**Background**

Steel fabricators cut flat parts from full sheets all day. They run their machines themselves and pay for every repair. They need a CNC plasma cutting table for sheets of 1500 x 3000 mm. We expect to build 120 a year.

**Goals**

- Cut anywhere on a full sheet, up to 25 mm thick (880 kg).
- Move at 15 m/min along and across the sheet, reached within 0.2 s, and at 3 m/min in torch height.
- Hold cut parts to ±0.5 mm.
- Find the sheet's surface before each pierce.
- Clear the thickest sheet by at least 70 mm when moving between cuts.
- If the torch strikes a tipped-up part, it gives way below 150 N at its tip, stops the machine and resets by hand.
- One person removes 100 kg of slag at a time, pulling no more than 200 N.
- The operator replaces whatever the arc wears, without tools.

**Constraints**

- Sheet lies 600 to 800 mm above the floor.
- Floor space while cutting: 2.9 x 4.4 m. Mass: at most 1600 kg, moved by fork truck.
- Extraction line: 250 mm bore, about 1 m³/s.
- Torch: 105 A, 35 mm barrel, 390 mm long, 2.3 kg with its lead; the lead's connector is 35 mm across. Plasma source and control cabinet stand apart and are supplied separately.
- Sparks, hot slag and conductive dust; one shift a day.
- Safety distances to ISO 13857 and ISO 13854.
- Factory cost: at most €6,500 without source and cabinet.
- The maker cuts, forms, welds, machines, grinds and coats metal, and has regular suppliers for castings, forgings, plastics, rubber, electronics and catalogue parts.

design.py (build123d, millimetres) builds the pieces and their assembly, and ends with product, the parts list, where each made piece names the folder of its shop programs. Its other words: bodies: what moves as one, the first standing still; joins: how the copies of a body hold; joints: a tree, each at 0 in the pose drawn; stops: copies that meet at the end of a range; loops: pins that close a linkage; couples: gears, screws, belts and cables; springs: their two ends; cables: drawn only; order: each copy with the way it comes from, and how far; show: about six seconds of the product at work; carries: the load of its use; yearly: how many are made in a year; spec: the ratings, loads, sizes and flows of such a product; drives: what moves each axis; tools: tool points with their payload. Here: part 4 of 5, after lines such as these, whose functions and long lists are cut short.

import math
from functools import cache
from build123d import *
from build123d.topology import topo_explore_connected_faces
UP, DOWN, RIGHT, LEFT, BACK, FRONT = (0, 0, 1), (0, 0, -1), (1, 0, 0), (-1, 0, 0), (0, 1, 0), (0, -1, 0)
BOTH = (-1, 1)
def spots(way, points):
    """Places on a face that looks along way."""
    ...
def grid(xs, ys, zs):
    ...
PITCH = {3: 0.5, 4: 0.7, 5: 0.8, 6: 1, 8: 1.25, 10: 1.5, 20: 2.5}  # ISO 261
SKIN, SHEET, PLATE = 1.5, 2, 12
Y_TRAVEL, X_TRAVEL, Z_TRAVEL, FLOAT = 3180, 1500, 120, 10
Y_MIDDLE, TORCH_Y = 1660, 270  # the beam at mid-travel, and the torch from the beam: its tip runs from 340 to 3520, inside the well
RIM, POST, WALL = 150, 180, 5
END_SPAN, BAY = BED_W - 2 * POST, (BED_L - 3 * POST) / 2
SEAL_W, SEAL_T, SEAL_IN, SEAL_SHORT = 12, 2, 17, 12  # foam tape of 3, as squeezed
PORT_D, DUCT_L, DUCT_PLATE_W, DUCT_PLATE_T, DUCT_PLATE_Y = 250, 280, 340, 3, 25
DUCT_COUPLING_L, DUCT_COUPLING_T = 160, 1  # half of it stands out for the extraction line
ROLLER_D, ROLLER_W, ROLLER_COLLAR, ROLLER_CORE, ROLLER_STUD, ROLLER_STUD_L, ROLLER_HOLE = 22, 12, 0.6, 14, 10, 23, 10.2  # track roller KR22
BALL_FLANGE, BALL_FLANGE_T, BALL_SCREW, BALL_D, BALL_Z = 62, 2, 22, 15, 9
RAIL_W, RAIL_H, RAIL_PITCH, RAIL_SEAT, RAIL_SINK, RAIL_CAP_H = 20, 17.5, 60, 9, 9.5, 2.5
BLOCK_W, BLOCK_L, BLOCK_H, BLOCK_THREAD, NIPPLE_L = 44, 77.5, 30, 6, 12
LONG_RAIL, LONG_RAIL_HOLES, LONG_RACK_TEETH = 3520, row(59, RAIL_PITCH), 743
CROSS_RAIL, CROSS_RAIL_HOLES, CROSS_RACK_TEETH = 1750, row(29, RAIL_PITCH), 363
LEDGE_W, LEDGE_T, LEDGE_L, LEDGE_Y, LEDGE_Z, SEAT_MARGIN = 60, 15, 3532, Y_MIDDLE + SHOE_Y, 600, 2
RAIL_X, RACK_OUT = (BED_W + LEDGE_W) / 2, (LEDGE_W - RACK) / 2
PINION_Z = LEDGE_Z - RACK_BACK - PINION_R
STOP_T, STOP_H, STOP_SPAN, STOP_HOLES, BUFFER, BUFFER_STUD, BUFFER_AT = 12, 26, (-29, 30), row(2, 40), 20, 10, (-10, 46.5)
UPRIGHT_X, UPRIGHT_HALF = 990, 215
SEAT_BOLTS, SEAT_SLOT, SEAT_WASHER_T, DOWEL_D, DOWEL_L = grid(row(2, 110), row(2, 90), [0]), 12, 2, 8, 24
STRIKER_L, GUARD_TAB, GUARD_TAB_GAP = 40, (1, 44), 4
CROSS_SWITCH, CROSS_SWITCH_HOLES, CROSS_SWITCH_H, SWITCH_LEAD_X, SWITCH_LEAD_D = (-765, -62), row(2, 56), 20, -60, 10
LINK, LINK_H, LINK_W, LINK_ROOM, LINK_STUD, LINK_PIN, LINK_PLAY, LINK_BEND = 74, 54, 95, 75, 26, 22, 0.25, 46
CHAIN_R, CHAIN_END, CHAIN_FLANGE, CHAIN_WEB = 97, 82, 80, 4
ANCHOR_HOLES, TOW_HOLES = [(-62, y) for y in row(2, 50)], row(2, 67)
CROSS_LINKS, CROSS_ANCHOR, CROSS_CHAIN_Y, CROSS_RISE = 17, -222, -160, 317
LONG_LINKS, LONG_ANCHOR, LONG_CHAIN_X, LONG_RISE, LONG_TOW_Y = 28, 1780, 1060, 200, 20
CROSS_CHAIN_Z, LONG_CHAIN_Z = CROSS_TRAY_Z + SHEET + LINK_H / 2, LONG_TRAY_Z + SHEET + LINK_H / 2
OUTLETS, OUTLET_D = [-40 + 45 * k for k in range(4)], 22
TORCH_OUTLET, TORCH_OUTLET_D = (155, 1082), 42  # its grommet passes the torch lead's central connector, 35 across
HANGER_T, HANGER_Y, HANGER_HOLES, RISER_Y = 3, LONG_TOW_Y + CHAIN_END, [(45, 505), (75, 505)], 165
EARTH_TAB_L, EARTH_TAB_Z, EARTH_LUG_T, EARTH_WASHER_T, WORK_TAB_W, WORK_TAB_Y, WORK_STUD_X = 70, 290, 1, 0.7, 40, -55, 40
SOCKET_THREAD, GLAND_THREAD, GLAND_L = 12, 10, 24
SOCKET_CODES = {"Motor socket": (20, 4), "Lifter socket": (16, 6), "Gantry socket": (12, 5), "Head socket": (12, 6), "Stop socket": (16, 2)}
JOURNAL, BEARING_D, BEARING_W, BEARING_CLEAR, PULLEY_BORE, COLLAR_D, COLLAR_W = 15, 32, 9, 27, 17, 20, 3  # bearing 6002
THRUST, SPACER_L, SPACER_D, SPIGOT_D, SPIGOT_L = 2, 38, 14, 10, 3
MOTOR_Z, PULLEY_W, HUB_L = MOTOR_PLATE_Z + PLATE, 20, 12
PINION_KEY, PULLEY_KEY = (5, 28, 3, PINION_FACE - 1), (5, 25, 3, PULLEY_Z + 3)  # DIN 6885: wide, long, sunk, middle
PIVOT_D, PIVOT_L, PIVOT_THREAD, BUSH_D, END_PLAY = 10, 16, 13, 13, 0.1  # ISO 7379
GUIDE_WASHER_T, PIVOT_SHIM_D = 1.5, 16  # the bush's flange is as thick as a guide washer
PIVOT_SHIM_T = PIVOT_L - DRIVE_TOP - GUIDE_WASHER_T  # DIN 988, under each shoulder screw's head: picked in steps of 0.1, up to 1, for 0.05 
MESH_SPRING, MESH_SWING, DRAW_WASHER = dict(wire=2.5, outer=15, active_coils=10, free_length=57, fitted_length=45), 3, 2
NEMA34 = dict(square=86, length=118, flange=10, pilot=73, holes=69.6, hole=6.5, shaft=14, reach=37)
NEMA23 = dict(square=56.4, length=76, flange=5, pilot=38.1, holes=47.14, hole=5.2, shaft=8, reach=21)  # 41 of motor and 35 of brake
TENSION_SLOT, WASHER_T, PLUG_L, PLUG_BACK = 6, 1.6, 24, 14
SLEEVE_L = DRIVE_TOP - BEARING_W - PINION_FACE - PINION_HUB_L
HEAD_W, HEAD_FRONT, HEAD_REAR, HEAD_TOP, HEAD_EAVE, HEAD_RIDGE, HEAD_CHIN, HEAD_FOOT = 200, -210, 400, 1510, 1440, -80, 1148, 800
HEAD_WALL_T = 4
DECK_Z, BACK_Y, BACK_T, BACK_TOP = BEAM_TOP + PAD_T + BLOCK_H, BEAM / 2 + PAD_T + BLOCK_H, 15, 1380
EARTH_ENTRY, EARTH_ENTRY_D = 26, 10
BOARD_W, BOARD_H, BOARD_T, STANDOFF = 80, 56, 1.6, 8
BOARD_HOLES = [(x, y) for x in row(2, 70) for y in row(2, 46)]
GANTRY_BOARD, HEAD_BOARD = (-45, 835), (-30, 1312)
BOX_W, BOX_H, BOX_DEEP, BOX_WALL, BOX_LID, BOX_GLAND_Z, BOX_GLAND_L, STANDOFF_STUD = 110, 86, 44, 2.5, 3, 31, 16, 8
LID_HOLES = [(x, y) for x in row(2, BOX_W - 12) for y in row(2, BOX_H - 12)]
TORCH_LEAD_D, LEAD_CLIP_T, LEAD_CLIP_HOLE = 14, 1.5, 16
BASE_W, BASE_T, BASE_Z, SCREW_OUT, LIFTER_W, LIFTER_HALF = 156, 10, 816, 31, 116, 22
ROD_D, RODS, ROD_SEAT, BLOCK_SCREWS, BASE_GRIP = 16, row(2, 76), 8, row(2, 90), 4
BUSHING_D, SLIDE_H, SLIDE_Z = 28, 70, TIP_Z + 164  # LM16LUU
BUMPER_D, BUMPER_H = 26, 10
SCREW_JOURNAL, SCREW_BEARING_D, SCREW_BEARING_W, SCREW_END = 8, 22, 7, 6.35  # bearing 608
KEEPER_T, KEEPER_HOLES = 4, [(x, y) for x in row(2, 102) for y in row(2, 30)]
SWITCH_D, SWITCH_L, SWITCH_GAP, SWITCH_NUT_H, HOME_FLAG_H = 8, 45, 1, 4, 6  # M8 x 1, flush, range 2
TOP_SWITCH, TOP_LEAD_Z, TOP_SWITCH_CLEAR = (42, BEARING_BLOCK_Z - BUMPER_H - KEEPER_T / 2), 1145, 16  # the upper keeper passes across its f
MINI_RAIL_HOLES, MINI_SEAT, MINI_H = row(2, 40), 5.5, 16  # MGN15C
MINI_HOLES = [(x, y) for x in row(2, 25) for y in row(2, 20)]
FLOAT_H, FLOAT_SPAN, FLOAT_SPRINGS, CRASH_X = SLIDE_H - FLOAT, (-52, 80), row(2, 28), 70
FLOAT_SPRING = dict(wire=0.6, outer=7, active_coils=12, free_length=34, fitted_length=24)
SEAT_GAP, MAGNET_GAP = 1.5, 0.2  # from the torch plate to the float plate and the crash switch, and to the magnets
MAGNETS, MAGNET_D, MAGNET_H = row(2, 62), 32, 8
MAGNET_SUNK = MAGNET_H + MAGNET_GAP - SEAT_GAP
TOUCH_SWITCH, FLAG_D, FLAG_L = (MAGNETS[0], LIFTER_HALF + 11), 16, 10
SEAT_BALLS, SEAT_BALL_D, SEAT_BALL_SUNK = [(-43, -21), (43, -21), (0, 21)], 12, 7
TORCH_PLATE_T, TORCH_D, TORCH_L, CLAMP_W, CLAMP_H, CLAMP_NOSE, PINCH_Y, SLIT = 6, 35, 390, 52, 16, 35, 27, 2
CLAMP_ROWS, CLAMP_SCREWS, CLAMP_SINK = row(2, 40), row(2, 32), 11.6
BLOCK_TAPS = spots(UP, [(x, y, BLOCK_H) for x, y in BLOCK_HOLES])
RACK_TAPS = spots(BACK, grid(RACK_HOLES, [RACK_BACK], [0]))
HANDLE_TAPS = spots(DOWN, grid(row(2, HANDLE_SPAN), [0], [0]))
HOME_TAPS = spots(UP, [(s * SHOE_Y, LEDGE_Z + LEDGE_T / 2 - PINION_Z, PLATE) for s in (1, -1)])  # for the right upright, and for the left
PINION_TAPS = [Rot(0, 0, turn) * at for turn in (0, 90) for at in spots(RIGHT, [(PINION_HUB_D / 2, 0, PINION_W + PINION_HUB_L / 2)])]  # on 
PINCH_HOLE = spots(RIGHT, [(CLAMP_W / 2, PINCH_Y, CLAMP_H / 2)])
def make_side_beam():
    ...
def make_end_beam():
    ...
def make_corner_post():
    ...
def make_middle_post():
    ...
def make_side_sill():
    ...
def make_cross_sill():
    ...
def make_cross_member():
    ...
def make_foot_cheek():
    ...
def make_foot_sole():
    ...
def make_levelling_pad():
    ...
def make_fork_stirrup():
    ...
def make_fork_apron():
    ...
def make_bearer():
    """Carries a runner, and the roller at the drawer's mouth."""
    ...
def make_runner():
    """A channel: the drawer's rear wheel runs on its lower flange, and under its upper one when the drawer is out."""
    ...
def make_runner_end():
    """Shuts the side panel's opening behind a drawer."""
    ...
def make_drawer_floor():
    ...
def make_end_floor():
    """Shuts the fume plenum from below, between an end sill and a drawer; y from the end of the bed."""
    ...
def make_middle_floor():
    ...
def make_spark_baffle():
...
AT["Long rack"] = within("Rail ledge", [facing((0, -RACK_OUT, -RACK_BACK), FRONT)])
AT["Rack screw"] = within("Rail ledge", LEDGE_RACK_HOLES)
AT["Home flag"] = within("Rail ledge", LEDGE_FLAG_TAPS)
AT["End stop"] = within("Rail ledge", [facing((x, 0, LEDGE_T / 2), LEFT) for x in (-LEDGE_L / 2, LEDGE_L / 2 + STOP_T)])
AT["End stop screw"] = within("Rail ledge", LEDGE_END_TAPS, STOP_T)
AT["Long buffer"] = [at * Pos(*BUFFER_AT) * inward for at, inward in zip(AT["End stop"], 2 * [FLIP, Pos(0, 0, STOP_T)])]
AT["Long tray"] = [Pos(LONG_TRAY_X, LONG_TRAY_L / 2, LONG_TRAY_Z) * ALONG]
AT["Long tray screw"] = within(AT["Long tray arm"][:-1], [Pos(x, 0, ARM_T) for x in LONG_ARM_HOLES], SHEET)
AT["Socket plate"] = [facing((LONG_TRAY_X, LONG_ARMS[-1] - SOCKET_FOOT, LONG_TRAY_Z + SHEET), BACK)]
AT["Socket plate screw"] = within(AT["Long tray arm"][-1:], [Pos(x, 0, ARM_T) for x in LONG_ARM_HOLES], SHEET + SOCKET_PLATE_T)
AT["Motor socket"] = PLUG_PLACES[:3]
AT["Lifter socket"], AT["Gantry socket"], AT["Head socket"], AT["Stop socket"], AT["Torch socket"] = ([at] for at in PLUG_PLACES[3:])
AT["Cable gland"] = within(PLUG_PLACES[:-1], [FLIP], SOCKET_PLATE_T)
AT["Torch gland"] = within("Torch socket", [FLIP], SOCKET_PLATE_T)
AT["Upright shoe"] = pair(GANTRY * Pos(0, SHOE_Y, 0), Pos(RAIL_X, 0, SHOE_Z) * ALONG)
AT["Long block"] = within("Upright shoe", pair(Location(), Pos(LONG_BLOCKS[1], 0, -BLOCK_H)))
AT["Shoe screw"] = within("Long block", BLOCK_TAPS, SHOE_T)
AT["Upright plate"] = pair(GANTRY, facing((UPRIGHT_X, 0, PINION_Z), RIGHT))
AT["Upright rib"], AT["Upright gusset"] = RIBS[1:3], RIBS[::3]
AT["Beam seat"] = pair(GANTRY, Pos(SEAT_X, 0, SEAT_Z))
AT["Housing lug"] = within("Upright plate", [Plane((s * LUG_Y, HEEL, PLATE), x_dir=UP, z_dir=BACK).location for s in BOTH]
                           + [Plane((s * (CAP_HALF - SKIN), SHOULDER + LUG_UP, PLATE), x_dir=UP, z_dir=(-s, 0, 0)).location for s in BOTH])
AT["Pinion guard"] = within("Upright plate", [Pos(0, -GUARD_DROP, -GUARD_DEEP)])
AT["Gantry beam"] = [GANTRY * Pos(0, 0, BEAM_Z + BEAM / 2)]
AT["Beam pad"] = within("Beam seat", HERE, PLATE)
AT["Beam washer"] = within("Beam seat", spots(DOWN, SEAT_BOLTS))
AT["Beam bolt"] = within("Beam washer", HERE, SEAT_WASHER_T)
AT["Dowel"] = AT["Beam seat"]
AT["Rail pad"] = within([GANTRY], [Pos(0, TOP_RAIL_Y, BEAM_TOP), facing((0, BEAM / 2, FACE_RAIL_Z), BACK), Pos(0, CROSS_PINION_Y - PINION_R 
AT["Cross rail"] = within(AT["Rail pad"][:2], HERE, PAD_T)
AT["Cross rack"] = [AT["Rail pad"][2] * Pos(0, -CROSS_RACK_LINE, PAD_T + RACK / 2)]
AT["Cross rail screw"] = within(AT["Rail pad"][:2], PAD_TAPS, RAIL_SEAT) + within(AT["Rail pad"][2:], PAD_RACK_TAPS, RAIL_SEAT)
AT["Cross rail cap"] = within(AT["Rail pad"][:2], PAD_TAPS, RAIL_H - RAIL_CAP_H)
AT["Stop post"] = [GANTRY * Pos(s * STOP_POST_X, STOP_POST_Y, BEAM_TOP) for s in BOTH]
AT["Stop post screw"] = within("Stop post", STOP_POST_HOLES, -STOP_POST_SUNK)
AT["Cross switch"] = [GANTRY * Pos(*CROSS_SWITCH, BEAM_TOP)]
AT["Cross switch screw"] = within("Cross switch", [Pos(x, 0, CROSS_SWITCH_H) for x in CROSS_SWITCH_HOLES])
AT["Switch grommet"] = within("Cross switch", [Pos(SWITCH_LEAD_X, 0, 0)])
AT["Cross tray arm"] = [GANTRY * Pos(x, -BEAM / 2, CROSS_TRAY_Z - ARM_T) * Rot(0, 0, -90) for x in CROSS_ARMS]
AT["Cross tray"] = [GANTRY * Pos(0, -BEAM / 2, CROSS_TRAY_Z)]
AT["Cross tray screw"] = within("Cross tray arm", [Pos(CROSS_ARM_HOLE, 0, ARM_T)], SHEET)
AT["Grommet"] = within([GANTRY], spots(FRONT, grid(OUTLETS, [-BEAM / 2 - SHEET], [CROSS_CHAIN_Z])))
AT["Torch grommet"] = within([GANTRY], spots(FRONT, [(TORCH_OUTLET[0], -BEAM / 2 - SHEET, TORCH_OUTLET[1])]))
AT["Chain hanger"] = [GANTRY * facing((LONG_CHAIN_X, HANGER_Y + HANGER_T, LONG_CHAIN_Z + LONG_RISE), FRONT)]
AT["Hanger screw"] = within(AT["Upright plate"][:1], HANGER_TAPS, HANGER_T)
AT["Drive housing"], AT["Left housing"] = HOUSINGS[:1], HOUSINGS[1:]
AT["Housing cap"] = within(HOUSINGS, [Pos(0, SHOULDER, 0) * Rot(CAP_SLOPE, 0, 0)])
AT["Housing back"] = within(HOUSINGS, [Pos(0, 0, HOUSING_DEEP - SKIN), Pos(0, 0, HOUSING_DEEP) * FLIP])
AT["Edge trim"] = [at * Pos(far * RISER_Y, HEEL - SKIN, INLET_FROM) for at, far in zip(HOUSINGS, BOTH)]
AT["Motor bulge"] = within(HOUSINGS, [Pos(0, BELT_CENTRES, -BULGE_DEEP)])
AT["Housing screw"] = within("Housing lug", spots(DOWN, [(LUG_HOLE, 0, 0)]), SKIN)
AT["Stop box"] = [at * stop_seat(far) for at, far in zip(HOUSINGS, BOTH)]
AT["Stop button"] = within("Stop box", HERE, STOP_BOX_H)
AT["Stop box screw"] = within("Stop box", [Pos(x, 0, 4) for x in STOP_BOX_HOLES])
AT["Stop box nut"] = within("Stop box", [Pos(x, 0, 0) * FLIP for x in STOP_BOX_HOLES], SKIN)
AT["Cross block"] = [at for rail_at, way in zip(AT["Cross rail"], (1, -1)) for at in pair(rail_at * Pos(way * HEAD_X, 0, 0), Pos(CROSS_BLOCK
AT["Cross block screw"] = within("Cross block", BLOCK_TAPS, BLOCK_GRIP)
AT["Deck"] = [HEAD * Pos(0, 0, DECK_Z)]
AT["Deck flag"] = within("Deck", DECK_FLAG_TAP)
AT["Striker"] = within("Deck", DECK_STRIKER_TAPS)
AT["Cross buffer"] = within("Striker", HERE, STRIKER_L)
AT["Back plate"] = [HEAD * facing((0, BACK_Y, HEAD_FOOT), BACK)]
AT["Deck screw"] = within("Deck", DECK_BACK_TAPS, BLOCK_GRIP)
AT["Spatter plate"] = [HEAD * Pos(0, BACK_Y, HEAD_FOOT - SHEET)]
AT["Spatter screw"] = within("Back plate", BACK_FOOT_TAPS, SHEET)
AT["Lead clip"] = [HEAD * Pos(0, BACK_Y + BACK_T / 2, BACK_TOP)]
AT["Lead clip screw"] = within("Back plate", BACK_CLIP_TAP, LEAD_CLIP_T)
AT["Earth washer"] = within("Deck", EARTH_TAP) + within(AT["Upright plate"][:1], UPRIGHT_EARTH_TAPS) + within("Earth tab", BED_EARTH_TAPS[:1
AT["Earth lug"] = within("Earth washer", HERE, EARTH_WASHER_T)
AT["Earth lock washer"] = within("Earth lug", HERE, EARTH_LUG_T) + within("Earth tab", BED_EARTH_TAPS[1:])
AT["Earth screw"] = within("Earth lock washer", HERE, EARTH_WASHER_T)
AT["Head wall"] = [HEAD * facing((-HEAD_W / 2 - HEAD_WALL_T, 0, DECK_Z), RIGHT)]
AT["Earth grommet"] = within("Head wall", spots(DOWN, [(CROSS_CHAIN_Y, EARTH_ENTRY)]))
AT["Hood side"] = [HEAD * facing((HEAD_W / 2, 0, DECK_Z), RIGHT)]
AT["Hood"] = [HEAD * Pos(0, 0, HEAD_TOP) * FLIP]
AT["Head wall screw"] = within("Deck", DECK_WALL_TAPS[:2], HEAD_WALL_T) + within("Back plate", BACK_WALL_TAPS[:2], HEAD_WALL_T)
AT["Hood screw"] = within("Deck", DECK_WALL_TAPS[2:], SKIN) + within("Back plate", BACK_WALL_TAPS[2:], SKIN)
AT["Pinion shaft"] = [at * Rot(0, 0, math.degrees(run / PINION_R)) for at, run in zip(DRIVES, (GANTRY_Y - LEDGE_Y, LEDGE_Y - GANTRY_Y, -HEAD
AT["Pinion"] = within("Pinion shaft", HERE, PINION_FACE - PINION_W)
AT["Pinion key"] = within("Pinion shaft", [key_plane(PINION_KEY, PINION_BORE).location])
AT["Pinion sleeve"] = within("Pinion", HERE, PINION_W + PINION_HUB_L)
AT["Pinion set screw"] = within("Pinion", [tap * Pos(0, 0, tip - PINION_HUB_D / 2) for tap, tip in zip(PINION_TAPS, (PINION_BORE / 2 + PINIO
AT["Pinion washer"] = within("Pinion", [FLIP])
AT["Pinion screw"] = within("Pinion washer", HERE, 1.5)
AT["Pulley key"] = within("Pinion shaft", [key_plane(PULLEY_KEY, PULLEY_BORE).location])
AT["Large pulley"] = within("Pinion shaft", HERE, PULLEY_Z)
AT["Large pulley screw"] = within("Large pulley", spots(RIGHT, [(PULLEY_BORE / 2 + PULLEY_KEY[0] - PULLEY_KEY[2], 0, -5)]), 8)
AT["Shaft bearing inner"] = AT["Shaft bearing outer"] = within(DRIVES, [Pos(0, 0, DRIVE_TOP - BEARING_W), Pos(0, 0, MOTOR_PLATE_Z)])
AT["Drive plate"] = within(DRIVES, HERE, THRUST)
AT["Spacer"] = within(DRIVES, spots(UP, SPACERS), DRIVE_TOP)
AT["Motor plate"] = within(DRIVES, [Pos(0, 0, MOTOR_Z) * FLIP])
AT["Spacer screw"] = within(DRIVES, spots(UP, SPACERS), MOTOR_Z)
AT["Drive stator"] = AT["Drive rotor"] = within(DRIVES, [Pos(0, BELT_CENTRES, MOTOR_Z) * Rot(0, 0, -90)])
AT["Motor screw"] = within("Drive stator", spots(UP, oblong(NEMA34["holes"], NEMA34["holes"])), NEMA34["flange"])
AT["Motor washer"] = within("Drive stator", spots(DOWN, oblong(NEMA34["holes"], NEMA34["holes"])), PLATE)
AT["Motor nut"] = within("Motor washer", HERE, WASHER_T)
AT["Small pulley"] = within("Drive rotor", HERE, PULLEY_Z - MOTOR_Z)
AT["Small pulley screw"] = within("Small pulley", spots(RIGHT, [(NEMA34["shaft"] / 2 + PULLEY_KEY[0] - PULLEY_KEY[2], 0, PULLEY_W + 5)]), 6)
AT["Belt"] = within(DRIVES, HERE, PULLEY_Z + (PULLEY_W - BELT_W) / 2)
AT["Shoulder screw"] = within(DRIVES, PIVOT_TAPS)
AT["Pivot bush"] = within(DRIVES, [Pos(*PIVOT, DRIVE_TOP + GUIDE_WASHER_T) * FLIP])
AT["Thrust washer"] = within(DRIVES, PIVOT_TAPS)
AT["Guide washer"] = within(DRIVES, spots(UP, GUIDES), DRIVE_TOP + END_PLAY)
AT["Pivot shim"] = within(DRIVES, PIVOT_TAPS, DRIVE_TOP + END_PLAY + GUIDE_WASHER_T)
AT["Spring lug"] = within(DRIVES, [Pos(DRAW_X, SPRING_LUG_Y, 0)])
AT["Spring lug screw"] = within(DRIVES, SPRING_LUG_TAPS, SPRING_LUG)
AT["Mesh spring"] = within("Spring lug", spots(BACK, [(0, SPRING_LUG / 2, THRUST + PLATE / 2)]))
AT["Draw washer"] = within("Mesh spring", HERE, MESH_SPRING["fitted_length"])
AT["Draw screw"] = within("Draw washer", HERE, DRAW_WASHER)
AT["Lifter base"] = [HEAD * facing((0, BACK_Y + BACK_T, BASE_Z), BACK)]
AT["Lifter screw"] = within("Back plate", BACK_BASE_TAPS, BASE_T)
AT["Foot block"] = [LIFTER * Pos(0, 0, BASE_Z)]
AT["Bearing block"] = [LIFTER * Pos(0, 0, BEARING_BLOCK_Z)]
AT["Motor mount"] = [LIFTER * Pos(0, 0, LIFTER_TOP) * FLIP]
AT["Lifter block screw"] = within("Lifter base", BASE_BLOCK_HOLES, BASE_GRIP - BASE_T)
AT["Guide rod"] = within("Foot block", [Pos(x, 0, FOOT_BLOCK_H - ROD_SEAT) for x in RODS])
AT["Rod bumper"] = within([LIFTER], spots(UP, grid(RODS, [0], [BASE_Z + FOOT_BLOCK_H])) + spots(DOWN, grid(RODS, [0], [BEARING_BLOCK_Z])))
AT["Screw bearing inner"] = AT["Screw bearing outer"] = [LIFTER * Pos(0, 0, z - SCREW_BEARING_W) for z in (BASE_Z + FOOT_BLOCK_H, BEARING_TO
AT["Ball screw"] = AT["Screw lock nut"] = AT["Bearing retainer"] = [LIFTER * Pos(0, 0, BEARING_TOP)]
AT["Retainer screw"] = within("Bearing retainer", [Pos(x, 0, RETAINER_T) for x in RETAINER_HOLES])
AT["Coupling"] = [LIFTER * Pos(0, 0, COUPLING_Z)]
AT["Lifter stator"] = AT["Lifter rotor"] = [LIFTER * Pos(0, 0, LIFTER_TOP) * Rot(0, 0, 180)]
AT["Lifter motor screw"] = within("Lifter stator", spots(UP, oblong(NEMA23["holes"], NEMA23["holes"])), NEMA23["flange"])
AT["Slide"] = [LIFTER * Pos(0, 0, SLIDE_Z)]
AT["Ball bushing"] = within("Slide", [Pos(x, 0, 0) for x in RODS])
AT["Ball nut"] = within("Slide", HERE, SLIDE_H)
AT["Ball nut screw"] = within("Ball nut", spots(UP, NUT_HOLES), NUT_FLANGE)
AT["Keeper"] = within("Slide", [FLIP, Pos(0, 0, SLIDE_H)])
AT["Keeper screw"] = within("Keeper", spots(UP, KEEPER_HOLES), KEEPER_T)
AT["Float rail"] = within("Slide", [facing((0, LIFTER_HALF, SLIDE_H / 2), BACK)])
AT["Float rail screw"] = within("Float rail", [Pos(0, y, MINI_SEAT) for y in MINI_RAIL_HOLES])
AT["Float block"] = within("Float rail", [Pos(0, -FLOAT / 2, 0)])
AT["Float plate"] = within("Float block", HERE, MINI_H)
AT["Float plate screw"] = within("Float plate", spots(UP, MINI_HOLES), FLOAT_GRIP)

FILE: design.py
AT["Float spring"] = within("Float plate", spots(BACK, grid(FLOAT_SPRINGS, [FLOAT_H / 2], [PLATE / 2])), FLOAT - FLOAT_SPRING["fitted_length"])
AT["Magnet"] = within("Float plate", [Pos(x, 0, PLATE - MAGNET_SUNK) for x in MAGNETS])
AT["Touch flag"], AT["Magnet screw"] = ([at] for at in within("Float plate", spots(DOWN, grid(MAGNETS, [0], [0]))))
AT["Flag screw"] = within("Touch flag", HERE, FLAG_L)
AT["Seat ball"] = within("Float plate", spots(UP, SEAT_BALLS), PLATE - SEAT_BALL_SUNK + SEAT_BALL_D / 2)
AT["Torch plate"] = within("Float plate", HERE, PLATE + SEAT_GAP)
AT["Clamp screw"] = within("Torch plate", spots(DOWN, grid(CLAMP_SCREWS, CLAMP_ROWS, [0])), -0.2)
AT["Torch clamp"] = [HEAD * Pos(0, TORCH_Y, SLIDE_Z + (FLOAT_H - CLAMP_H) / 2 + z) for z in CLAMP_ROWS]
AT["Pinch screw"] = within("Torch clamp", PINCH_HOLE)
AT["Torch body"] = AT["Electrode"] = AT["Swirl ring"] = AT["Nozzle"] = AT["Retaining cap"] = AT["Shield"] = [TORCH_TIP]

# Switches (right home, left home, lifter top, touch, crash), each as far through its plate as it must reach, and the two boards in their boxes
AT["Switch nut"] = ([at * tap for at, tap in zip(AT["Upright plate"], HOME_TAPS)] + within("Lifter base", spots(DOWN, [(TOP_SWITCH[0], TOP_SWITCH[1] - BASE_Z, BASE_T + SWITCH_NUT_H)]))
                    + [AT["Keeper"][0] * Pos(*TOUCH_SWITCH, KEEPER_T)] + within("Float plate", spots(DOWN, [(CRASH_X, 0, 0)])))
HOME_REACH = UPRIGHT_X + PLATE - RAIL_X - LEDGE_W / 2 - HOME_FLAG_H - SWITCH_GAP
SWITCH_REACH = (HOME_REACH, HOME_REACH, SCREW_OUT - LIFTER_HALF - SWITCH_NUT_H - SWITCH_GAP, KEEPER_T + (FLOAT_H - FLAG_D) / 2 - SWITCH_GAP, PLATE)
AT["Proximity switch"] = [at * Pos(0, 0, -deep) for at, deep in zip(AT["Switch nut"], SWITCH_REACH)]
AT["Junction box"] = [AT["Upright plate"][0] * Pos(GANTRY_BOARD[0], GANTRY_BOARD[1] - PINION_Z, PLATE), AT["Back plate"][0] * Pos(HEAD_BOARD[0], HEAD_BOARD[1] - HEAD_FOOT, BACK_T)]
AT["Junction lid"] = within("Junction box", HERE, BOX_DEEP)
AT["Lid screw"] = within("Junction lid", spots(UP, LID_HOLES), BOX_LID)
AT["Standoff"] = within("Junction box", spots(UP, BOARD_HOLES), BOX_WALL)
AT["Junction board"] = within("Junction box", HERE, BOX_WALL + STANDOFF)
AT["Board screw"] = within("Junction board", spots(UP, BOARD_HOLES), BOARD_T)

# The cable chains
AT["Long anchor"] = [Pos(LONG_CHAIN_X, LONG_ANCHOR, LONG_CHAIN_Z) * Rot(0, 0, -90)]
AT["Cross anchor"] = [GANTRY * Pos(CROSS_ANCHOR, CROSS_CHAIN_Y, CROSS_CHAIN_Z) * Rot(0, 0, 180)]
*AT["Long link"], LONG_TOW = chain_places(AT["Long anchor"][0], long_chain())
*AT["Cross link"], CROSS_TOW = chain_places(AT["Cross anchor"][0], cross_chain())
AT["Chain tow"] = [LONG_TOW, CROSS_TOW]
AT["Chain pin"] = within([*AT["Cross link"], CROSS_TOW], [at for s in BOTH for at in spots((0, s, 0), [(0, s * LINK_W / 2, 0)])], -CHAIN_WEB)
AT["Anchor screw"] = within(AT["Long anchor"] + AT["Cross anchor"], spots(UP, ANCHOR_HOLES), CHAIN_WEB - LINK_H / 2)
AT["Anchor nut"] = within("Anchor screw", [FLIP], CHAIN_WEB + SHEET)
AT["Tow screw"] = within("Chain tow", spots(LEFT, grid([CHAIN_END - CHAIN_WEB], [0], TOW_HOLES)))
AT["Tow nut"] = within(AT["Tow screw"][:2], [FLIP], CHAIN_WEB + HANGER_T) + within(AT["Tow screw"][2:], [FLIP], CHAIN_WEB + HEAD_WALL_T)


def placed(name, piece):
    return [at * piece for at in AT[name]]


if __name__ == "__main__":
    assembly = Compound(children=[
        *placed("Foot sole", make_foot_sole()),  # Foot sole
        *placed("Foot cheek", make_foot_cheek()),  # Foot cheek
        *placed("Corner post", make_corner_post()),  # Corner post
        *placed("Middle post", make_middle_post()),  # Middle post
        *placed("Side sill", make_side_sill()),  # Side sill
        *placed("Cross sill", make_cross_sill()),  # Cross sill
        *placed("Fork stirrup", make_fork_stirrup()),  # Fork stirrup
        *placed("Fork apron", make_fork_apron()),  # Fork apron

        *placed("Bearer", make_bearer()),  # Bearer
        *placed("Runner", make_runner()),  # Runner
        *placed("Runner end", make_runner_end()),  # Runner end
        *placed("Drawer floor", make_drawer_floor()),  # Drawer floor
        *placed("End floor", make_end_floor()),  # End floor
        *placed("Middle floor", make_middle_floor()),  # Middle floor
        *placed("Spark baffle", make_spark_baffle()),  # Spark baffle
        *placed("Duct plate", make_duct_plate()),  # Duct plate
        *placed("Duct", make_duct()),  # Duct
        *placed("Hopper end", make_hopper_end()),  # Hopper end
        *placed("Hopper ridge", make_hopper_ridge()),  # Hopper ridge
        *placed("Hopper rib", make_hopper_rib()),  # Hopper rib
        *placed("Hopper side", make_hopper_side()),  # Hopper side
        *placed("Side beam", make_side_beam()),  # Side beam
        *placed("End beam", make_end_beam()),  # End beam
        *placed("Cross member", make_cross_member()),  # Cross member
        *placed("Carrier comb", make_carrier_comb()),  # Carrier comb
        *placed("Wear strip", make_wear_strip()),  # Wear strip
        *placed("Wear key", make_wear_key()),  # Wear key
        *placed("Slat carrier", make_slat_carrier()),  # Slat carrier
        *placed("Rail ledge", make_rail_ledge()),  # Rail ledge
        *placed("Long tray arm", make_long_tray_arm()),  # Long tray arm
        *placed("Earth tab", make_earth_tab()),  # Earth tab
        *placed("Work tab", make_work_tab()),  # Work tab
        *placed("Drawer", make_drawer()),  # Drawer
        *placed("Drawer rib", make_drawer_rib()),  # Drawer rib
        *placed("Drawer track", make_drawer_track()),  # Drawer track
        *placed("Socket plate", make_socket_plate()),  # Socket plate
        *placed("Upright plate", make_upright_plate()),  # Upright plate
        *placed("Upright shoe", make_upright_shoe()),  # Upright shoe
        *placed("Upright rib", make_upright_rib()),  # Upright rib
        *placed("Upright gusset", make_upright_gusset()),  # Upright gusset
        *placed("Beam seat", make_beam_seat()),  # Beam seat
        *placed("Housing lug", make_housing_lug()),  # Housing lug
        *placed("Pinion guard", make_pinion_guard()),  # Pinion guard
        *placed("Gantry beam", make_gantry_beam()),  # Gantry beam
        *placed("Beam pad", make_beam_pad()),  # Beam pad
        *placed("Rail pad", make_rail_pad()),  # Rail pad
        *placed("Cross tray arm", make_cross_tray_arm()),  # Cross tray arm
        *placed("Chain hanger", make_chain_hanger()),  # Chain hanger
        *placed("Slat", make_slat()),  # Slat
        *placed("Levelling pad", make_levelling_pad()),  # Levelling pad
        *placed("End stop", make_end_stop()),  # End stop
        *placed("Port panel", make_port_panel()),  # Port panel
        *placed("End panel", make_end_panel()),  # End panel
        *placed("Side panel", make_side_panel()),  # Side panel
        *placed("Panel shim", make_panel_shim()),  # Panel shim
        *placed("Drawer front", make_drawer_front()),  # Drawer front
        *placed("Long tray", make_long_tray()),  # Long tray
        *placed("Cross tray", make_cross_tray()),  # Cross tray
        *placed("Drive housing", make_drive_housing()),  # Drive housing
        *placed("Left housing", make_left_housing()),  # Left housing
        *placed("Housing cap", make_housing_cap()),  # Housing cap
        *placed("Housing back", make_housing_back()),  # Housing back
        *placed("Motor bulge", make_motor_bulge()),  # Motor bulge
        *placed("Stop post", make_stop_post()),  # Stop post
        *placed("Drive plate", make_drive_plate()),  # Drive plate
        *placed("Motor plate", make_motor_plate()),  # Motor plate
        *placed("Spacer", make_spacer()),  # Spacer
        *placed("Pinion shaft", make_pinion_shaft()),  # Pinion shaft
        *placed("Spring lug", make_spring_lug()),  # Spring lug
        *placed("Mesh spring", make_mesh_spring()),  # Mesh spring
        *placed("Deck", make_deck()),  # Deck
        *placed("Back plate", make_back_plate()),  # Back plate
        *placed("Head wall", make_head_wall()),  # Head wall
        *placed("Hood side", make_hood_side()),  # Hood side
        *placed("Hood", make_hood()),  # Hood
        *placed("Spatter plate", make_spatter_plate()),  # Spatter plate
        *placed("Lifter base", make_lifter_base()),  # Lifter base
        *placed("Foot block", make_foot_block()),  # Foot block
        *placed("Bearing block", make_bearing_block()),  # Bearing block
        *placed("Motor mount", make_motor_mount()),  # Motor mount
        *placed("Guide rod", make_guide_rod()),  # Guide rod
        *placed("Bearing retainer", make_bearing_retainer()),  # Bearing retainer
        *placed("Slide", make_slide()),  # Slide
        *placed("Keeper", make_keeper()),  # Keeper
        *placed("Float plate", make_float_plate()),  # Float plate
        *placed("Float spring", make_float_spring()),  # Float spring
        *placed("Torch plate", make_torch_plate()),  # Torch plate
        *placed("Torch clamp", make_torch_clamp()),  # Torch clamp
        *placed("Junction board", make_junction_board()),  # Junction board
        *placed("Levelling bolt", make_levelling_bolt()),  # Levelling bolt
        *placed("Stop box", make_stop_box()),  # Stop box
        *placed("Stop button", make_stop_button()),  # Stop button
        *placed("Handle", make_handle()),  # Handle
        *placed("Roller stud", make_roller_stud()),  # Roller stud
        *placed("Roller", ring(ROLLER_D, ROLLER_CORE + END_PLAY, ROLLER_W)),  # Roller
        *placed("End seal", flat_bar(END_SPAN - SEAL_SHORT, SEAL_W, SEAL_T)),  # End seal
        *placed("Side seal", flat_bar(BAY - SEAL_SHORT, SEAL_W, SEAL_T)),  # Side seal
        *placed("Duct coupling", ring(PORT_D, PORT_D - 2 * DUCT_COUPLING_T, DUCT_COUPLING_L)),  # Duct coupling
        *placed("Ball cup", make_ball_cup()),  # Ball cup
        *placed("Long rack", make_long_rack()),  # Long rack
        *placed("Cross rack", make_cross_rack()),  # Cross rack
        *placed("Dowel", make_dowel()),  # Dowel
        *placed("Cross switch", make_cross_switch()),  # Cross switch
        *placed("Grommet", grommet(OUTLET_D, WALL + SHEET)),  # Grommet
        *placed("Torch grommet", grommet(TORCH_OUTLET_D, WALL + SHEET)),  # Torch grommet
        *placed("Switch grommet", grommet(SWITCH_LEAD_D, WALL)),  # Switch grommet
        *placed("Earth grommet", grommet(EARTH_ENTRY_D, HEAD_WALL_T)),  # Earth grommet
        *placed("Edge trim", make_edge_trim()),  # Edge trim
        *placed("Lead clip", make_lead_clip()),  # Lead clip
        *placed("Pinion", make_pinion()),  # Pinion
        *placed("Large pulley", make_large_pulley()),  # Large pulley
        *placed("Small pulley", make_small_pulley()),  # Small pulley
        *placed("Belt", make_belt()),  # Belt
        *placed("Shoulder screw", make_shoulder_screw()),  # Shoulder screw
        *placed("Pivot bush", make_pivot_bush()),  # Pivot bush
        *placed("Ball screw", make_ball_screw()),  # Ball screw
        *placed("Ball nut", make_ball_nut()),  # Ball nut
        *placed("Screw lock nut", make_screw_lock_nut()),  # Screw lock nut
        *placed("Coupling", make_coupling()),  # Coupling
        *placed("Float rail", make_float_rail()),  # Float rail
        *placed("Float block", make_float_block()),  # Float block
        *placed("Proximity switch", make_proximity_switch()),  # Proximity switch
        *placed("Standoff", standoff(3, 5.5, STANDOFF, STANDOFF_STUD, 6)),  # Standoff
        *placed("Striker", standoff(6, 13, STRIKER_L, BUFFER_STUD, BUFFER_STUD + 2)),  # Striker
        *placed("Junction box", make_junction_box()),  # Junction box
        *placed("Junction lid", make_junction_lid()),  # Junction lid
        *placed("Chain tow", make_chain_tow()),  # Chain tow
        *placed("Transfer ball", ball(BALL_D)),  # Transfer ball
        *placed("Seat ball", ball(SEAT_BALL_D)),  # Seat ball
        *placed("Long rail", profile_rail(LONG_RAIL, LONG_RAIL_HOLES)),  # Long rail
        *placed("Cross rail", profile_rail(CROSS_RAIL, CROSS_RAIL_HOLES)),  # Cross rail
        *placed("Long rail cap", disc(RAIL_SINK, RAIL_CAP_H)),  # Long rail cap
        *placed("Cross rail cap", disc(RAIL_SINK, RAIL_CAP_H)),  # Cross rail cap
        *placed("Long block", make_guide_block()),  # Long block
        *placed("Cross block", make_guide_block()),  # Cross block
        *placed("Long buffer", make_buffer()),  # Long buffer
        *placed("Cross buffer", make_buffer()),  # Cross buffer
        *placed("Motor socket", socket(*SOCKET_CODES["Motor socket"])),  # Motor socket
        *placed("Lifter socket", socket(*SOCKET_CODES["Lifter socket"])),  # Lifter socket
        *placed("Gantry socket", socket(*SOCKET_CODES["Gantry socket"])),  # Gantry socket
        *placed("Head socket", socket(*SOCKET_CODES["Head socket"])),  # Head socket
        *placed("Stop socket", socket(*SOCKET_CODES["Stop socket"])),  # Stop socket
        *placed("Torch socket", socket(24, 3, 24, TORCH_LEAD_D)),  # Torch socket
        *placed("Cable gland", gland(16, 8)),  # Cable gland
        *placed("Torch gland", gland(24, TORCH_LEAD_D)),  # Torch gland
        *placed("Pinion key", parallel_key(PINION_KEY)),  # Pinion key
        *placed("Pulley key", parallel_key(PULLEY_KEY)),  # Pulley key
        *placed("Shaft bearing inner", inner_ring(JOURNAL, BEARING_D, BEARING_W)),  # Shaft bearing inner
        *placed("Shaft bearing outer", outer_ring(JOURNAL, BEARING_D, BEARING_W)),  # Shaft bearing outer
        *placed("Screw bearing inner", inner_ring(SCREW_JOURNAL, SCREW_BEARING_D, SCREW_BEARING_W)),  # Screw bearing inner
        *placed("Screw bearing outer", outer_ring(SCREW_JOURNAL, SCREW_BEARING_D, SCREW_BEARING_W)),  # Screw bearing outer
        *placed("Drive stator", stator(NEMA34)),  # Drive stator
        *placed("Drive rotor", rotor(NEMA34, keyed=True)),  # Drive rotor
        *placed("Lifter stator", stator(NEMA23)),  # Lifter stator
        *placed("Lifter rotor", rotor(NEMA23)),  # Lifter rotor
        *placed("Ball bushing", ring(BUSHING_D, ROD_D + 0.04, SLIDE_H)),  # Ball bushing
        *placed("Rod bumper", ring(BUMPER_D, ROD_D - 0.2, BUMPER_H)),  # Rod bumper
        *placed("Magnet", ring(MAGNET_D, 6, MAGNET_H)),  # Magnet
        *placed("Magnet screw", button_screw(6, 10)),  # Magnet screw
        *placed("Touch flag", ring(FLAG_D, 6.4, FLAG_L)),  # Touch flag
        *placed("Flag screw", button_screw(6, 20)),  # Flag screw
        *placed("Torch body", torch_part("body")),  # Torch body
        *placed("Electrode", torch_part("electrode")),  # Electrode
        *placed("Swirl ring", torch_part("swirl ring")),  # Swirl ring
        *placed("Nozzle", torch_part("nozzle")),  # Nozzle
        *placed("Retaining cap", torch_part("cap")),  # Retaining cap
        *placed("Shield", torch_part("shield")),  # Shield
        *placed("Long anchor", chain_anchor(pinned=False)),  # Long anchor
        *placed("Long link", chain_link(pinned=False)),  # Long link
        *placed("Cross anchor", chain_anchor(pinned=True)),  # Cross anchor
        *placed("Cross link", chain_link(pinned=True)),  # Cross link
        *placed("Chain pin", disc(LINK_PIN, CHAIN_WEB + 0.5)),  # Chain pin
        *placed("Earth lug", make_earth_lug()),  # Earth lug
        *placed("Earth washer", ring(11, 6.4, EARTH_WASHER_T)),  # Earth washer
        *placed("Earth lock washer", ring(11, 6.4, EARTH_WASHER_T)),  # Earth lock washer
        *placed("Pinion washer", ring(22, 4.3, 1.5)),  # Pinion washer
        *placed("Pinion sleeve", ring(COLLAR_D, JOURNAL + END_PLAY, SLEEVE_L)),  # Pinion sleeve
        *placed("Thrust washer", ring(20, 10.2, THRUST)),  # Thrust washer
        *placed("Guide washer", ring(20, 10.2, GUIDE_WASHER_T)),  # Guide washer
        *placed("Pivot shim", ring(PIVOT_SHIM_D, 10.1, PIVOT_SHIM_T)),  # Pivot shim
        *placed("Draw washer", ring(MESH_SPRING["outer"], 6.4, DRAW_WASHER)),  # Draw washer
        *placed("Levelling nut", nut(20, 30, 10)),  # Levelling nut
        *placed("Motor washer", ring(12, 6.4, WASHER_T)),  # Motor washer
        *placed("Beam washer", ring(20, 10.5, SEAT_WASHER_T)),  # Beam washer
        *placed("Work washer", ring(20, 10.5, SEAT_WASHER_T)),  # Work washer
        *placed("Work nut", nut(10, 16, 8.4)),  # Work nut
        *placed("Roller nut", nut(10, 16, 5)),  # Roller nut
        *placed("Motor nut", nut(6, 10, 5.2, insert=1.8)),  # Motor nut
        *placed("Switch nut", nut(8, 13, SWITCH_NUT_H)),  # Switch nut
        *placed("Stop box nut", nut(5, 8, 4.7)),  # Stop box nut
        *placed("Anchor nut", nut(5, 8, 4.7)),  # Anchor nut
        *placed("Tow nut", nut(5, 8, 4.7, insert=1.5)),  # Tow nut
        *placed("End panel screw", button_screw(5, 10)),  # End panel screw
        *placed("Side panel screw", button_screw(5, 10)),  # Side panel screw
        *placed("Handle screw", button_screw(5, 10)),  # Handle screw
        *placed("Ball cup screw", button_screw(5, 10)),  # Ball cup screw
        *placed("Long tray screw", button_screw(5, 10)),  # Long tray screw
        *placed("Cross tray screw", button_screw(5, 10)),  # Cross tray screw
        *placed("Housing screw", button_screw(5, 10)),  # Housing screw
        *placed("Spatter screw", button_screw(5, 10)),  # Spatter screw
        *placed("Lead clip screw", button_screw(5, 10)),  # Lead clip screw
        *placed("Drawer stop", cap_screw(5, 10)),  # Drawer stop
        *placed("Deck flag", cap_screw(5, 10)),  # Deck flag
        *placed("Head wall screw", button_screw(5, 12)),  # Head wall screw
        *placed("Hood screw", button_screw(5, 10)),  # Hood screw
        *placed("Stop box screw", button_screw(5, 12)),  # Stop box screw
        *placed("Socket plate screw", button_screw(5, 12)),  # Socket plate screw
        *placed("Anchor screw", button_screw(5, 12)),  # Anchor screw
        *placed("Tow screw", button_screw(5, 16)),  # Tow screw
        *placed("Rack screw", button_screw(6, 25)),  # Rack screw
        *placed("End stop screw", button_screw(6, 25)),  # End stop screw
        *placed("Hanger screw", button_screw(6, 12)),  # Hanger screw
        *placed("Earth screw", button_screw(6, 12)),  # Earth screw
        *placed("Pinion screw", button_screw(4, 10)),  # Pinion screw
        *placed("Lid screw", button_screw(4, 12)),  # Lid screw
        *placed("Keeper screw", button_screw(4, 12)),  # Keeper screw
        *placed("Retainer screw", button_screw(4, 12)),  # Retainer screw
        *placed("Board screw", cap_screw(3, 6)),  # Board screw
        *placed("Float rail screw", cap_screw(3, 10)),  # Float rail screw
        *placed("Float plate screw", cap_screw(3, 10)),  # Float plate screw
        *placed("Ball nut screw", cap_screw(4, 16)),  # Ball nut screw
        *placed("Cross switch screw", cap_screw(4, 25)),  # Cross switch screw
        *placed("Cross block screw", cap_screw(5, 12)),  # Cross block screw
        *placed("Long rail screw", cap_screw(5, 16)),  # Long rail screw
        *placed("Cross rail screw", cap_screw(5, 16)),  # Cross rail screw
        *placed("Lifter block screw", cap_screw(5, 16)),  # Lifter block screw
        *placed("Lifter motor screw", cap_screw(5, 16)),  # Lifter motor screw
        *placed("Shoe screw", cap_screw(5, 20)),  # Shoe screw
        *placed("Spring lug screw", cap_screw(5, 25)),  # Spring lug screw
        *placed("Pinch screw", cap_screw(5, 50)),  # Pinch screw
        *placed("Home flag", cap_screw(6, 10)),  # Home flag
        *placed("Deck screw", cap_screw(6, 20)),  # Deck screw
        *placed("Lifter screw", cap_screw(6, 20)),  # Lifter screw
        *placed("Motor screw", cap_screw(6, 35)),  # Motor screw
        *placed("Stop post screw", cap_screw(5, 50)),  # Stop post screw
        *placed("Spacer screw", cap_screw(6, 60)),  # Spacer screw
        *placed("Draw screw", cap_screw(6, 80)),  # Draw screw
        *placed("Beam bolt", cap_screw(10, 25)),  # Beam bolt
        *placed("Work stud", cap_screw(10, 25)),  # Work stud
        *placed("Clamp screw", sunk_screw(5, 16)),  # Clamp screw
        *placed("Large pulley screw", set_screw(5, 8)),  # Large pulley screw
        *placed("Small pulley screw", set_screw(5, 6)),  # Small pulley screw
        *placed("Pinion set screw", set_screw(4, 4)),  # Pinion set screw
    ])

# ==== The product


def copies(*names):
    return [f"{name}-{k + 1}" for name in names for k in range(len(AT[name]))]


def share(k, shares, *names):
    """The k-th of equal shares of these pieces' copies: one side's, or one drive's."""
    return [copy for name in names for copy in copies(name)[k * len(AT[name]) // shares:(k + 1) * len(AT[name]) // shares]]


def place(copy):
    name, _, number = copy.rpartition("-")
    return AT[name][int(number) - 1]


def point(at, local=(0, 0, 0)):
    return [round(v, 4) for v in (at * Pos(*local)).position]


def way(at, local=UP):
    return [round(v, 6) + 0 for v in (at * Pos(*local)).position - at.position]


BLACK, WHITE, ZINC, ANODISED, BRIGHT = "#0e100e paint", "#e6eae2 paint", "zinc steel", "anodised aluminium", "steel"
MADE = {
    ("mild steel S235", BLACK): [
        "Foot sole", "Foot cheek", "Corner post", "Middle post", "Side sill", "Cross sill", "Fork stirrup", "Fork apron", "Bearer", "Runner", "Runner end", "Drawer floor", "End floor", "Middle floor",
        "Spark baffle", "Duct plate", "Duct", "Hopper side", "Side beam", "End beam", "Cross member", "Carrier comb", "Rail ledge", "Long tray arm", "Earth tab", "Work tab", "Socket plate", "Upright plate",
        "Upright shoe", "Upright rib", "Upright gusset", "Beam seat", "Housing lug", "Pinion guard", "Gantry beam", "Beam pad", "Rail pad", "Cross tray arm", "Chain hanger", "Drawer rib", "Drawer track"],
    ("mild steel S235", "blackened steel"): ["Levelling pad", "Panel shim", "Slat", "Slat carrier", "Wear strip", "Wear key", "Hopper end", "Hopper ridge", "Hopper rib"],  # what lies under the arc keeps its black mill scale
    ("mild steel S235", ZINC): ["End stop", "Bearing retainer", "Keeper", "Torch plate", "Spring lug", "Spatter plate"],
    ("steel DC01", BLACK): ["Drawer"],
    ("steel DC01", WHITE): ["Port panel", "End panel", "Side panel", "Drawer front", "Long tray", "Cross tray", "Drive housing", "Left housing", "Housing cap", "Housing back", "Motor bulge", "Hood side", "Hood"],
    ("aluminium 6061-T6", WHITE): ["Head wall"],
    ("aluminium 6061-T6", ANODISED): ["Drive plate", "Motor plate", "Spacer", "Lifter base", "Foot block", "Bearing block", "Motor mount", "Slide", "Float plate", "Torch clamp", "Stop post"],
    ("aluminium 6061-T6", BLACK): ["Deck", "Back plate"],
    ("steel C45", BRIGHT): ["Pinion shaft"],
    ("hardened shaft steel", BRIGHT): ["Guide rod"],
    ("spring steel", BRIGHT): ["Mesh spring", "Float spring"],
    ("FR4", "green plastic"): ["Junction board"],
}
STANDARD = {
    "ISO7380 M5x10": ["End panel screw", "Side panel screw", "Handle screw", "Ball cup screw", "Long tray screw", "Cross tray screw", "Housing screw", "Hood screw", "Spatter screw", "Lead clip screw"],
    "ISO7380 M5x12": ["Stop box screw", "Socket plate screw", "Anchor screw", "Head wall screw"],
    "ISO7380 M5x16": ["Tow screw"],
    "ISO7380 M6x25": ["Rack screw", "End stop screw"],
    "ISO7380 M6x20": ["Flag screw"],
    "ISO7380 M6x12": ["Hanger screw", "Earth screw"],
    "ISO7380 M6x10": ["Magnet screw"],
    "ISO7380 M4x10": ["Pinion screw"],
    "ISO7380 M4x12": ["Keeper screw", "Retainer screw", "Lid screw"],
    "ISO4762 M3x6": ["Board screw"],
    "ISO4762 M3x10": ["Float rail screw", "Float plate screw"],
    "ISO4762 M4x16": ["Ball nut screw"],
    "ISO4762 M4x25": ["Cross switch screw"],
    "ISO4762 M5x10": ["Deck flag", "Drawer stop"],
    "ISO4762 M5x12": ["Cross block screw"],
    "ISO4762 M5x16": ["Long rail screw", "Cross rail screw", "Lifter block screw", "Lifter motor screw"],
    "ISO4762 M5x20": ["Shoe screw"],
    "ISO4762 M5x25": ["Spring lug screw"],
    "ISO4762 M6x10": ["Home flag"],
    "ISO4762 M6x20": ["Deck screw", "Lifter screw"],
    "ISO4762 M6x35": ["Motor screw"],
    "ISO4762 M5x50": ["Stop post screw", "Pinch screw"],
    "ISO4762 M6x60": ["Spacer screw"],
    "ISO4762 M6x80": ["Draw screw"],
    "ISO4762 M10x25": ["Beam bolt", "Work stud"],
    "ISO10642 M5x16": ["Clamp screw"],
    "ISO4026 M5x8": ["Large pulley screw"],
    "ISO4026 M5x6": ["Small pulley screw"],
    "ISO4026 M4x4": ["Pinion set screw"],
    "ISO4017 M20x50": ["Levelling bolt"],
    "ISO4035 M20": ["Levelling nut"],
    "ISO4035 M8x1": ["Switch nut"],
    "ISO4035 M10x1": ["Roller nut"],
    "ISO4032 M10": ["Work nut"],
    "ISO7040 M6": ["Motor nut"],
    "ISO7040 M5": ["Tow nut"],
    "ISO7089 M6": ["Motor washer"],
    "ISO7089 M10": ["Beam washer", "Work washer"],
    "ISO4032 M5": ["Stop box nut", "Anchor nut"],
    "ISO2338 8x24": ["Dowel"],
    "BEARING 6002": ["Shaft bearing inner", "Shaft bearing outer"],
    "BEARING 608": ["Screw bearing inner", "Screw bearing outer"],
    "BALL 12": ["Seat ball"],
}


def thread(male, d, start, end, pitch=None):
    return {"male": male, "d": d, "pitch": pitch or PITCH[d], "from": [0, 0, start], "to": [0, 0, end]}


def tapped(places, d, deep):
    return [{"male": False, "d": d, "pitch": PITCH[d], "from": point(at), "to": point(at, (0, 0, -deep))} for at in places]


def bought(name, material, finish, grams, threads=()):
    return {"bought": name, "material": material, "finish": finish, "grams": grams, **({"threads": list(threads)} if threads else {})}


LONG_GUIDE, CROSS_GUIDE, FLOAT_GUIDE = "linear guide HGR20 x 3520 with HGH20CA blocks", "linear guide HGR20 x 1750 with HGH20CA blocks", "miniature linear guide MGN15C x 68"
DRIVE_MOTOR, LIFTER_MOTOR = "stepper motor NEMA 34 x 118, 8.5 N m, 5.6 A, 60 V, with plug", "stepper motor NEMA 23 x 76 over its spring-closed brake, 0.6 N m, 3 A, 36 V, brake 0.4 N m, 24 V, with plug"
CHAIN, BALL_UNIT, BALL_SCREW_SET = "cable chain 45 x 75 R100, pitch 74", "flanged ball transfer unit 15", "ball screw SFU1204 x 276 with nut"
STOP_STATION, TRACK_ROLLER = "emergency stop station, latching mushroom, 2 NC, 24 V 3 A", "sealed track roller KR22-PP"
JUNCTION_BOX = "junction box 110 x 86 x 47, IP65, with a clear gasketed lid and four cable glands"
BOUGHT = {
    "Long rail": bought(LONG_GUIDE, "bearing steel 100Cr6", BRIGHT, 7780),
    "Long block": bought(LONG_GUIDE, "bearing steel 100Cr6", BRIGHT, 300, tapped(BLOCK_TAPS, 5, BLOCK_THREAD)),
    "Cross rail": bought(CROSS_GUIDE, "bearing steel 100Cr6", "blackened steel", 3870),
    "Cross block": bought(CROSS_GUIDE, "bearing steel 100Cr6", "blackened steel", 300, tapped(BLOCK_TAPS, 5, BLOCK_THREAD)),
    **{name: bought("rail hole cap C5", "acetal (POM)", "black plastic", 0.2) for name in ("Long rail cap", "Cross rail cap")},
    "Float rail": bought(FLOAT_GUIDE, "bearing steel 100Cr6", BRIGHT, 72),
    "Float block": bought(FLOAT_GUIDE, "bearing steel 100Cr6", BRIGHT, 59, tapped([Pos(x, y, MINI_H) for x, y in MINI_HOLES], 3, 4.5)),
    "Long rack": bought("rack module 1.5, 20 x 20 x 3501 in three matched lengths, induction hardened", "steel C45", "blackened steel", 10000, tapped(RACK_TAPS, 6, 12)),
    "Cross rack": bought("rack module 1.5, 20 x 20 x 1711, induction hardened", "steel C45", "blackened steel", 4800),
    "Pinion": bought("spur pinion module 1.5, 20 teeth, with hub, keyed bore 15, induction hardened", "steel C45", BRIGHT, 105, tapped(PINION_TAPS[:1], 4, 2.7) + tapped(PINION_TAPS[1:], 4, 5)),
    "Pinion sleeve": bought("spacer sleeve 15 x 20 x 14", "steel C45", BRIGHT, 15),
    "Large pulley": bought("timing pulley HTD 5M, 60 teeth, keyed bore 17", "aluminium 6061-T6", "aluminium", 375, tapped(spots(RIGHT, [(19, 0, -5)]), 5, 8)),
    "Small pulley": bought("timing pulley HTD 5M, 20 teeth, flanged, keyed bore 14", "steel C45", BRIGHT, 125, tapped(spots(RIGHT, [(15, 0, PULLEY_W + 5)]), 5, 5.5)),
    "Belt": bought("timing belt HTD 475-5M-15, steel cord", "rubber", "black rubber", 28),
    "Pinion key": bought("parallel key DIN 6885 A 5x5x28", "steel C45", BRIGHT, 5.3),
    "Pulley key": bought("parallel key DIN 6885 A 5x5x25", "steel C45", BRIGHT, 4.7),
    "Pinion washer": bought("shaft end washer 4.3 x 22 x 1.5", "steel C45", ZINC, 4.3),
    "Draw washer": bought("spring seat washer 6.4 x 15 x 2", "steel C45", ZINC, 2.3),
    "Shoulder screw": bought("shoulder screw ISO 7379 10 x 16, M8", "alloy steel 42CrMo4", "blackened steel", 24, [thread(True, 8, 0, -PIVOT_THREAD)]),
    "Pivot bush": bought("flanged bush 10 x 13 x 12", "sintered bronze", "bronze", 7),
    "Thrust washer": bought("thrust washer 10 x 20 x 2", "sintered bronze", "bronze", 3.5),
    "Guide washer": bought("thrust washer 10 x 20 x 1.5", "sintered bronze", "bronze", 2.6),
    "Pivot shim": bought("shim ring DIN 988 10 x 16 x 0.5, thickness picked at assembly", "spring steel", BRIGHT, 0.5),
    "Drive stator": bought(DRIVE_MOTOR, "mild steel S235", "black paint", 2700),
    "Drive rotor": bought(DRIVE_MOTOR, "steel C45", BRIGHT, 1100),
    "Lifter stator": bought(LIFTER_MOTOR, "mild steel S235", "black paint", 570),
    "Lifter rotor": bought(LIFTER_MOTOR, "steel C45", BRIGHT, 160),
    "Ball screw": bought(BALL_SCREW_SET, "bearing steel 100Cr6", BRIGHT, 220, [thread(True, 8, 12, 0, 1)]),
    "Ball nut": bought(BALL_SCREW_SET, "bearing steel 100Cr6", BRIGHT, 115),
    "Screw lock nut": bought("bearing lock nut M8x1", "steel C45", "blackened steel", 6, [thread(False, 8, 0, 10, 1)]),
    "Coupling": bought("clamp coupling D25 L30, bores 6.35 and 8", "aluminium 7075-T6", "aluminium", 32),
    "Ball bushing": bought("linear ball bushing LM16LUU", "bearing steel 100Cr6", BRIGHT, 145),
    "Magnet": bought("neodymium pot magnet 32 x 8, tapped M6, 290 N", "mild steel S235", "chrome", 45, [thread(False, 6, 0, MAGNET_H)]),
    "Duct coupling": bought("plug-in duct coupling 250 x 160, with lip seals", "steel DC01", ZINC, 980),
    "Ball cup": bought(BALL_UNIT, "steel DC01", ZINC, 110),
    "Transfer ball": bought(BALL_UNIT, "bearing steel 100Cr6", "chrome", 14),
    "Handle": bought("bow handle 128 x 35, M5", "stainless steel 304", "chrome", 105, tapped(HANDLE_TAPS, 5, 10)),
    "Roller stud": bought(TRACK_ROLLER, "bearing steel 100Cr6", BRIGHT, 26, [thread(True, ROLLER_STUD, 12 - ROLLER_STUD_L, -ROLLER_STUD_L, 1)]),
    "Roller": bought(TRACK_ROLLER, "bearing steel 100Cr6", BRIGHT, 19),
    **{name: bought("self-adhesive silicone foam tape 12 x 3", "foam", "black rubber", 14) for name in ("End seal", "Side seal")},
    "Striker": bought("hexagon spacer M6 x 40, male-female", "free-cutting steel 11SMnPb30", ZINC, 45, [thread(True, 6, 0, -BUFFER_STUD), thread(False, 6, STRIKER_L, STRIKER_L - BUFFER_STUD - 2)]),
    "Touch flag": bought("spacer sleeve 6.4 x 16 x 10", "mild steel S235", ZINC, 13),
    "Long buffer": bought("rubber buffer 20 x 20 with M6 stud", "rubber NR", "black rubber", 13, [thread(True, 6, 0, -BUFFER_STUD)]),
    "Cross buffer": bought("rubber buffer 20 x 20 with M6 stud", "rubber NR", "black rubber", 13, [thread(True, 6, 0, -BUFFER_STUD)]),
    "Rod bumper": bought("bumper ring 16 x 26 x 10", "rubber NBR", "black rubber", 4),
    "Grommet": bought("push-in grommet for a 22 hole", "rubber EPDM", "black rubber", 2),
    "Torch grommet": bought("push-in grommet for a 42 hole", "rubber EPDM", "black rubber", 5),
    "Switch grommet": bought("push-in grommet for a 10 hole in a wall of 5", "rubber EPDM", "black rubber", 0.8),
    "Earth grommet": bought("push-in grommet for a 10 hole in a wall of 4", "rubber EPDM", "black rubber", 0.7),
    "Edge trim": bought("clip-on edge grommet strip for sheet of 1.5", "rubber EPDM", "black rubber", 9),
    "Lead clip": bought("P-clip for a lead of 14", "PA6", "black plastic", 1.5),
    "Proximity switch": bought("inductive proximity switch M8x1, flush, 24 V NPN, 2 mm", "stainless steel 304", "chrome", 15, [thread(True, SWITCH_D, 0, SWITCH_L - 7, 1)]),
    "Cross switch": bought("inductive block switch 24 V NPN, 5 mm", "PBT-GF30", "#2a1d55 plastic", 110),
    "Stop box": bought(STOP_STATION, "PC", "yellow plastic", 130),
    "Stop button": bought(STOP_STATION, "PC", "red plastic", 30),
    **{name: bought(f"keyed bulkhead socket M16x1, shell {shell}, {pins} pins, {10 if shell > 12 else 3} A", "brass C360", "chrome", 25, [thread(True, 16, 0, -SOCKET_THREAD, 1)])
       for name, (shell, pins) in SOCKET_CODES.items()},
    "Torch socket": bought("insulated plasma torch central socket M24x1.5, 120 A, air 6 bar", "PA6-GF30", "black plastic", 30, [thread(True, 24, 0, -SOCKET_THREAD, 1.5)]),
    "Cable gland": bought("cable gland M16x1 female, for leads of 6 to 8", "brass C360", "chrome", 30, [thread(False, 16, 0, GLAND_THREAD, 1)]),
    "Torch gland": bought("cable gland M24x1.5 female, for leads of 12 to 15", "PA6", "black plastic", 12, [thread(False, 24, 0, GLAND_THREAD, 1.5)]),
    "Earth lug": bought("tinned ring terminal M6, 6 mm2", "copper", ZINC, 2),
    **{name: bought("serrated lock washer DIN 6798 A 6.4", "spring steel", ZINC, 0.3) for name in ("Earth washer", "Earth lock washer")},
    "Junction box": bought(JUNCTION_BOX, "PC V0", "grey plastic", 100, tapped([Pos(x, y, BOX_DEEP) for x, y in LID_HOLES], 4, 12)),
    "Junction lid": bought(JUNCTION_BOX, "PC V0", "clear", 34),
    "Standoff": bought("hexagon standoff M3 x 8, male-female", "brass C360", "brass", 1.7, [thread(True, 3, 0, -STANDOFF_STUD), thread(False, 3, STANDOFF, STANDOFF - 6)]),
    "Torch body": bought("machine plasma torch 35 x 390, 105 A", "PPS-GF40", "black plastic", 1100, [thread(True, 24, 58, 70, 1.5), thread(False, 6, 58, 68)]),
    "Electrode": bought("plasma electrode 105 A", "copper", "copper", 24, [thread(True, 6, 66, 58)]),
    "Swirl ring": bought("plasma swirl ring", "ceramic", "#9a8c80 plastic", 12),
    "Nozzle": bought("plasma nozzle 105 A", "copper", "copper", 13),
    "Retaining cap": bought("plasma retaining cap", "brass C360", "dark grey plastic", 90, [thread(False, 24, 69.5, 57, 1.5), thread(True, 22, 12, 20, 1.5)]),
    "Shield": bought("plasma shield 105 A", "copper", "copper", 19, [thread(False, 22, 20, 11.5, 1.5)]),
    **{name: bought(CHAIN, "PA6-GF30", "black plastic", 105) for name in ("Long anchor", "Long link", "Cross anchor", "Cross link", "Chain tow")},
    "Chain pin": bought(CHAIN, "PA6", "#d8cf8a plastic", 2),
}

# ---- Bodies and joints
UNITS = ("right", "left", "cross")
SWINGING = ("Drive plate", "Pivot bush", "Spacer", "Motor plate", "Spacer screw", "Shaft bearing outer", "Drive stator", "Motor screw", "Motor washer", "Motor nut", "Belt", "Draw washer", "Draw screw")
ON_SHAFT = ("Pinion shaft", "Pinion", "Pinion key", "Pinion sleeve", "Pinion set screw", "Pinion washer", "Pinion screw", "Pulley key", "Large pulley", "Large pulley screw", "Shaft bearing inner")
ON_ROTOR = ("Drive rotor", "Small pulley", "Small pulley screw")
DRIVE_MOUNT = ("Shoulder screw", "Thrust washer", "Guide washer", "Pivot shim", "Spring lug", "Spring lug screw", "Mesh spring")
BOARD_SET = ("Junction box", "Standoff", "Junction board", "Board screw", "Junction lid", "Lid screw")
STOP_SET = ("Stop box", "Stop button", "Stop box screw", "Stop box nut")
EARTH_SET = ("Earth washer", "Earth lug", "Earth lock washer", "Earth screw")
DRAWERS = ("far drawer", "near drawer")
CHAINS = (("long", "bed", "gantry", LONG_LINKS), ("cross", "gantry", "carriage", CROSS_LINKS))


def switch(k):
    return share(k, 5, "Proximity switch", "Switch nut")
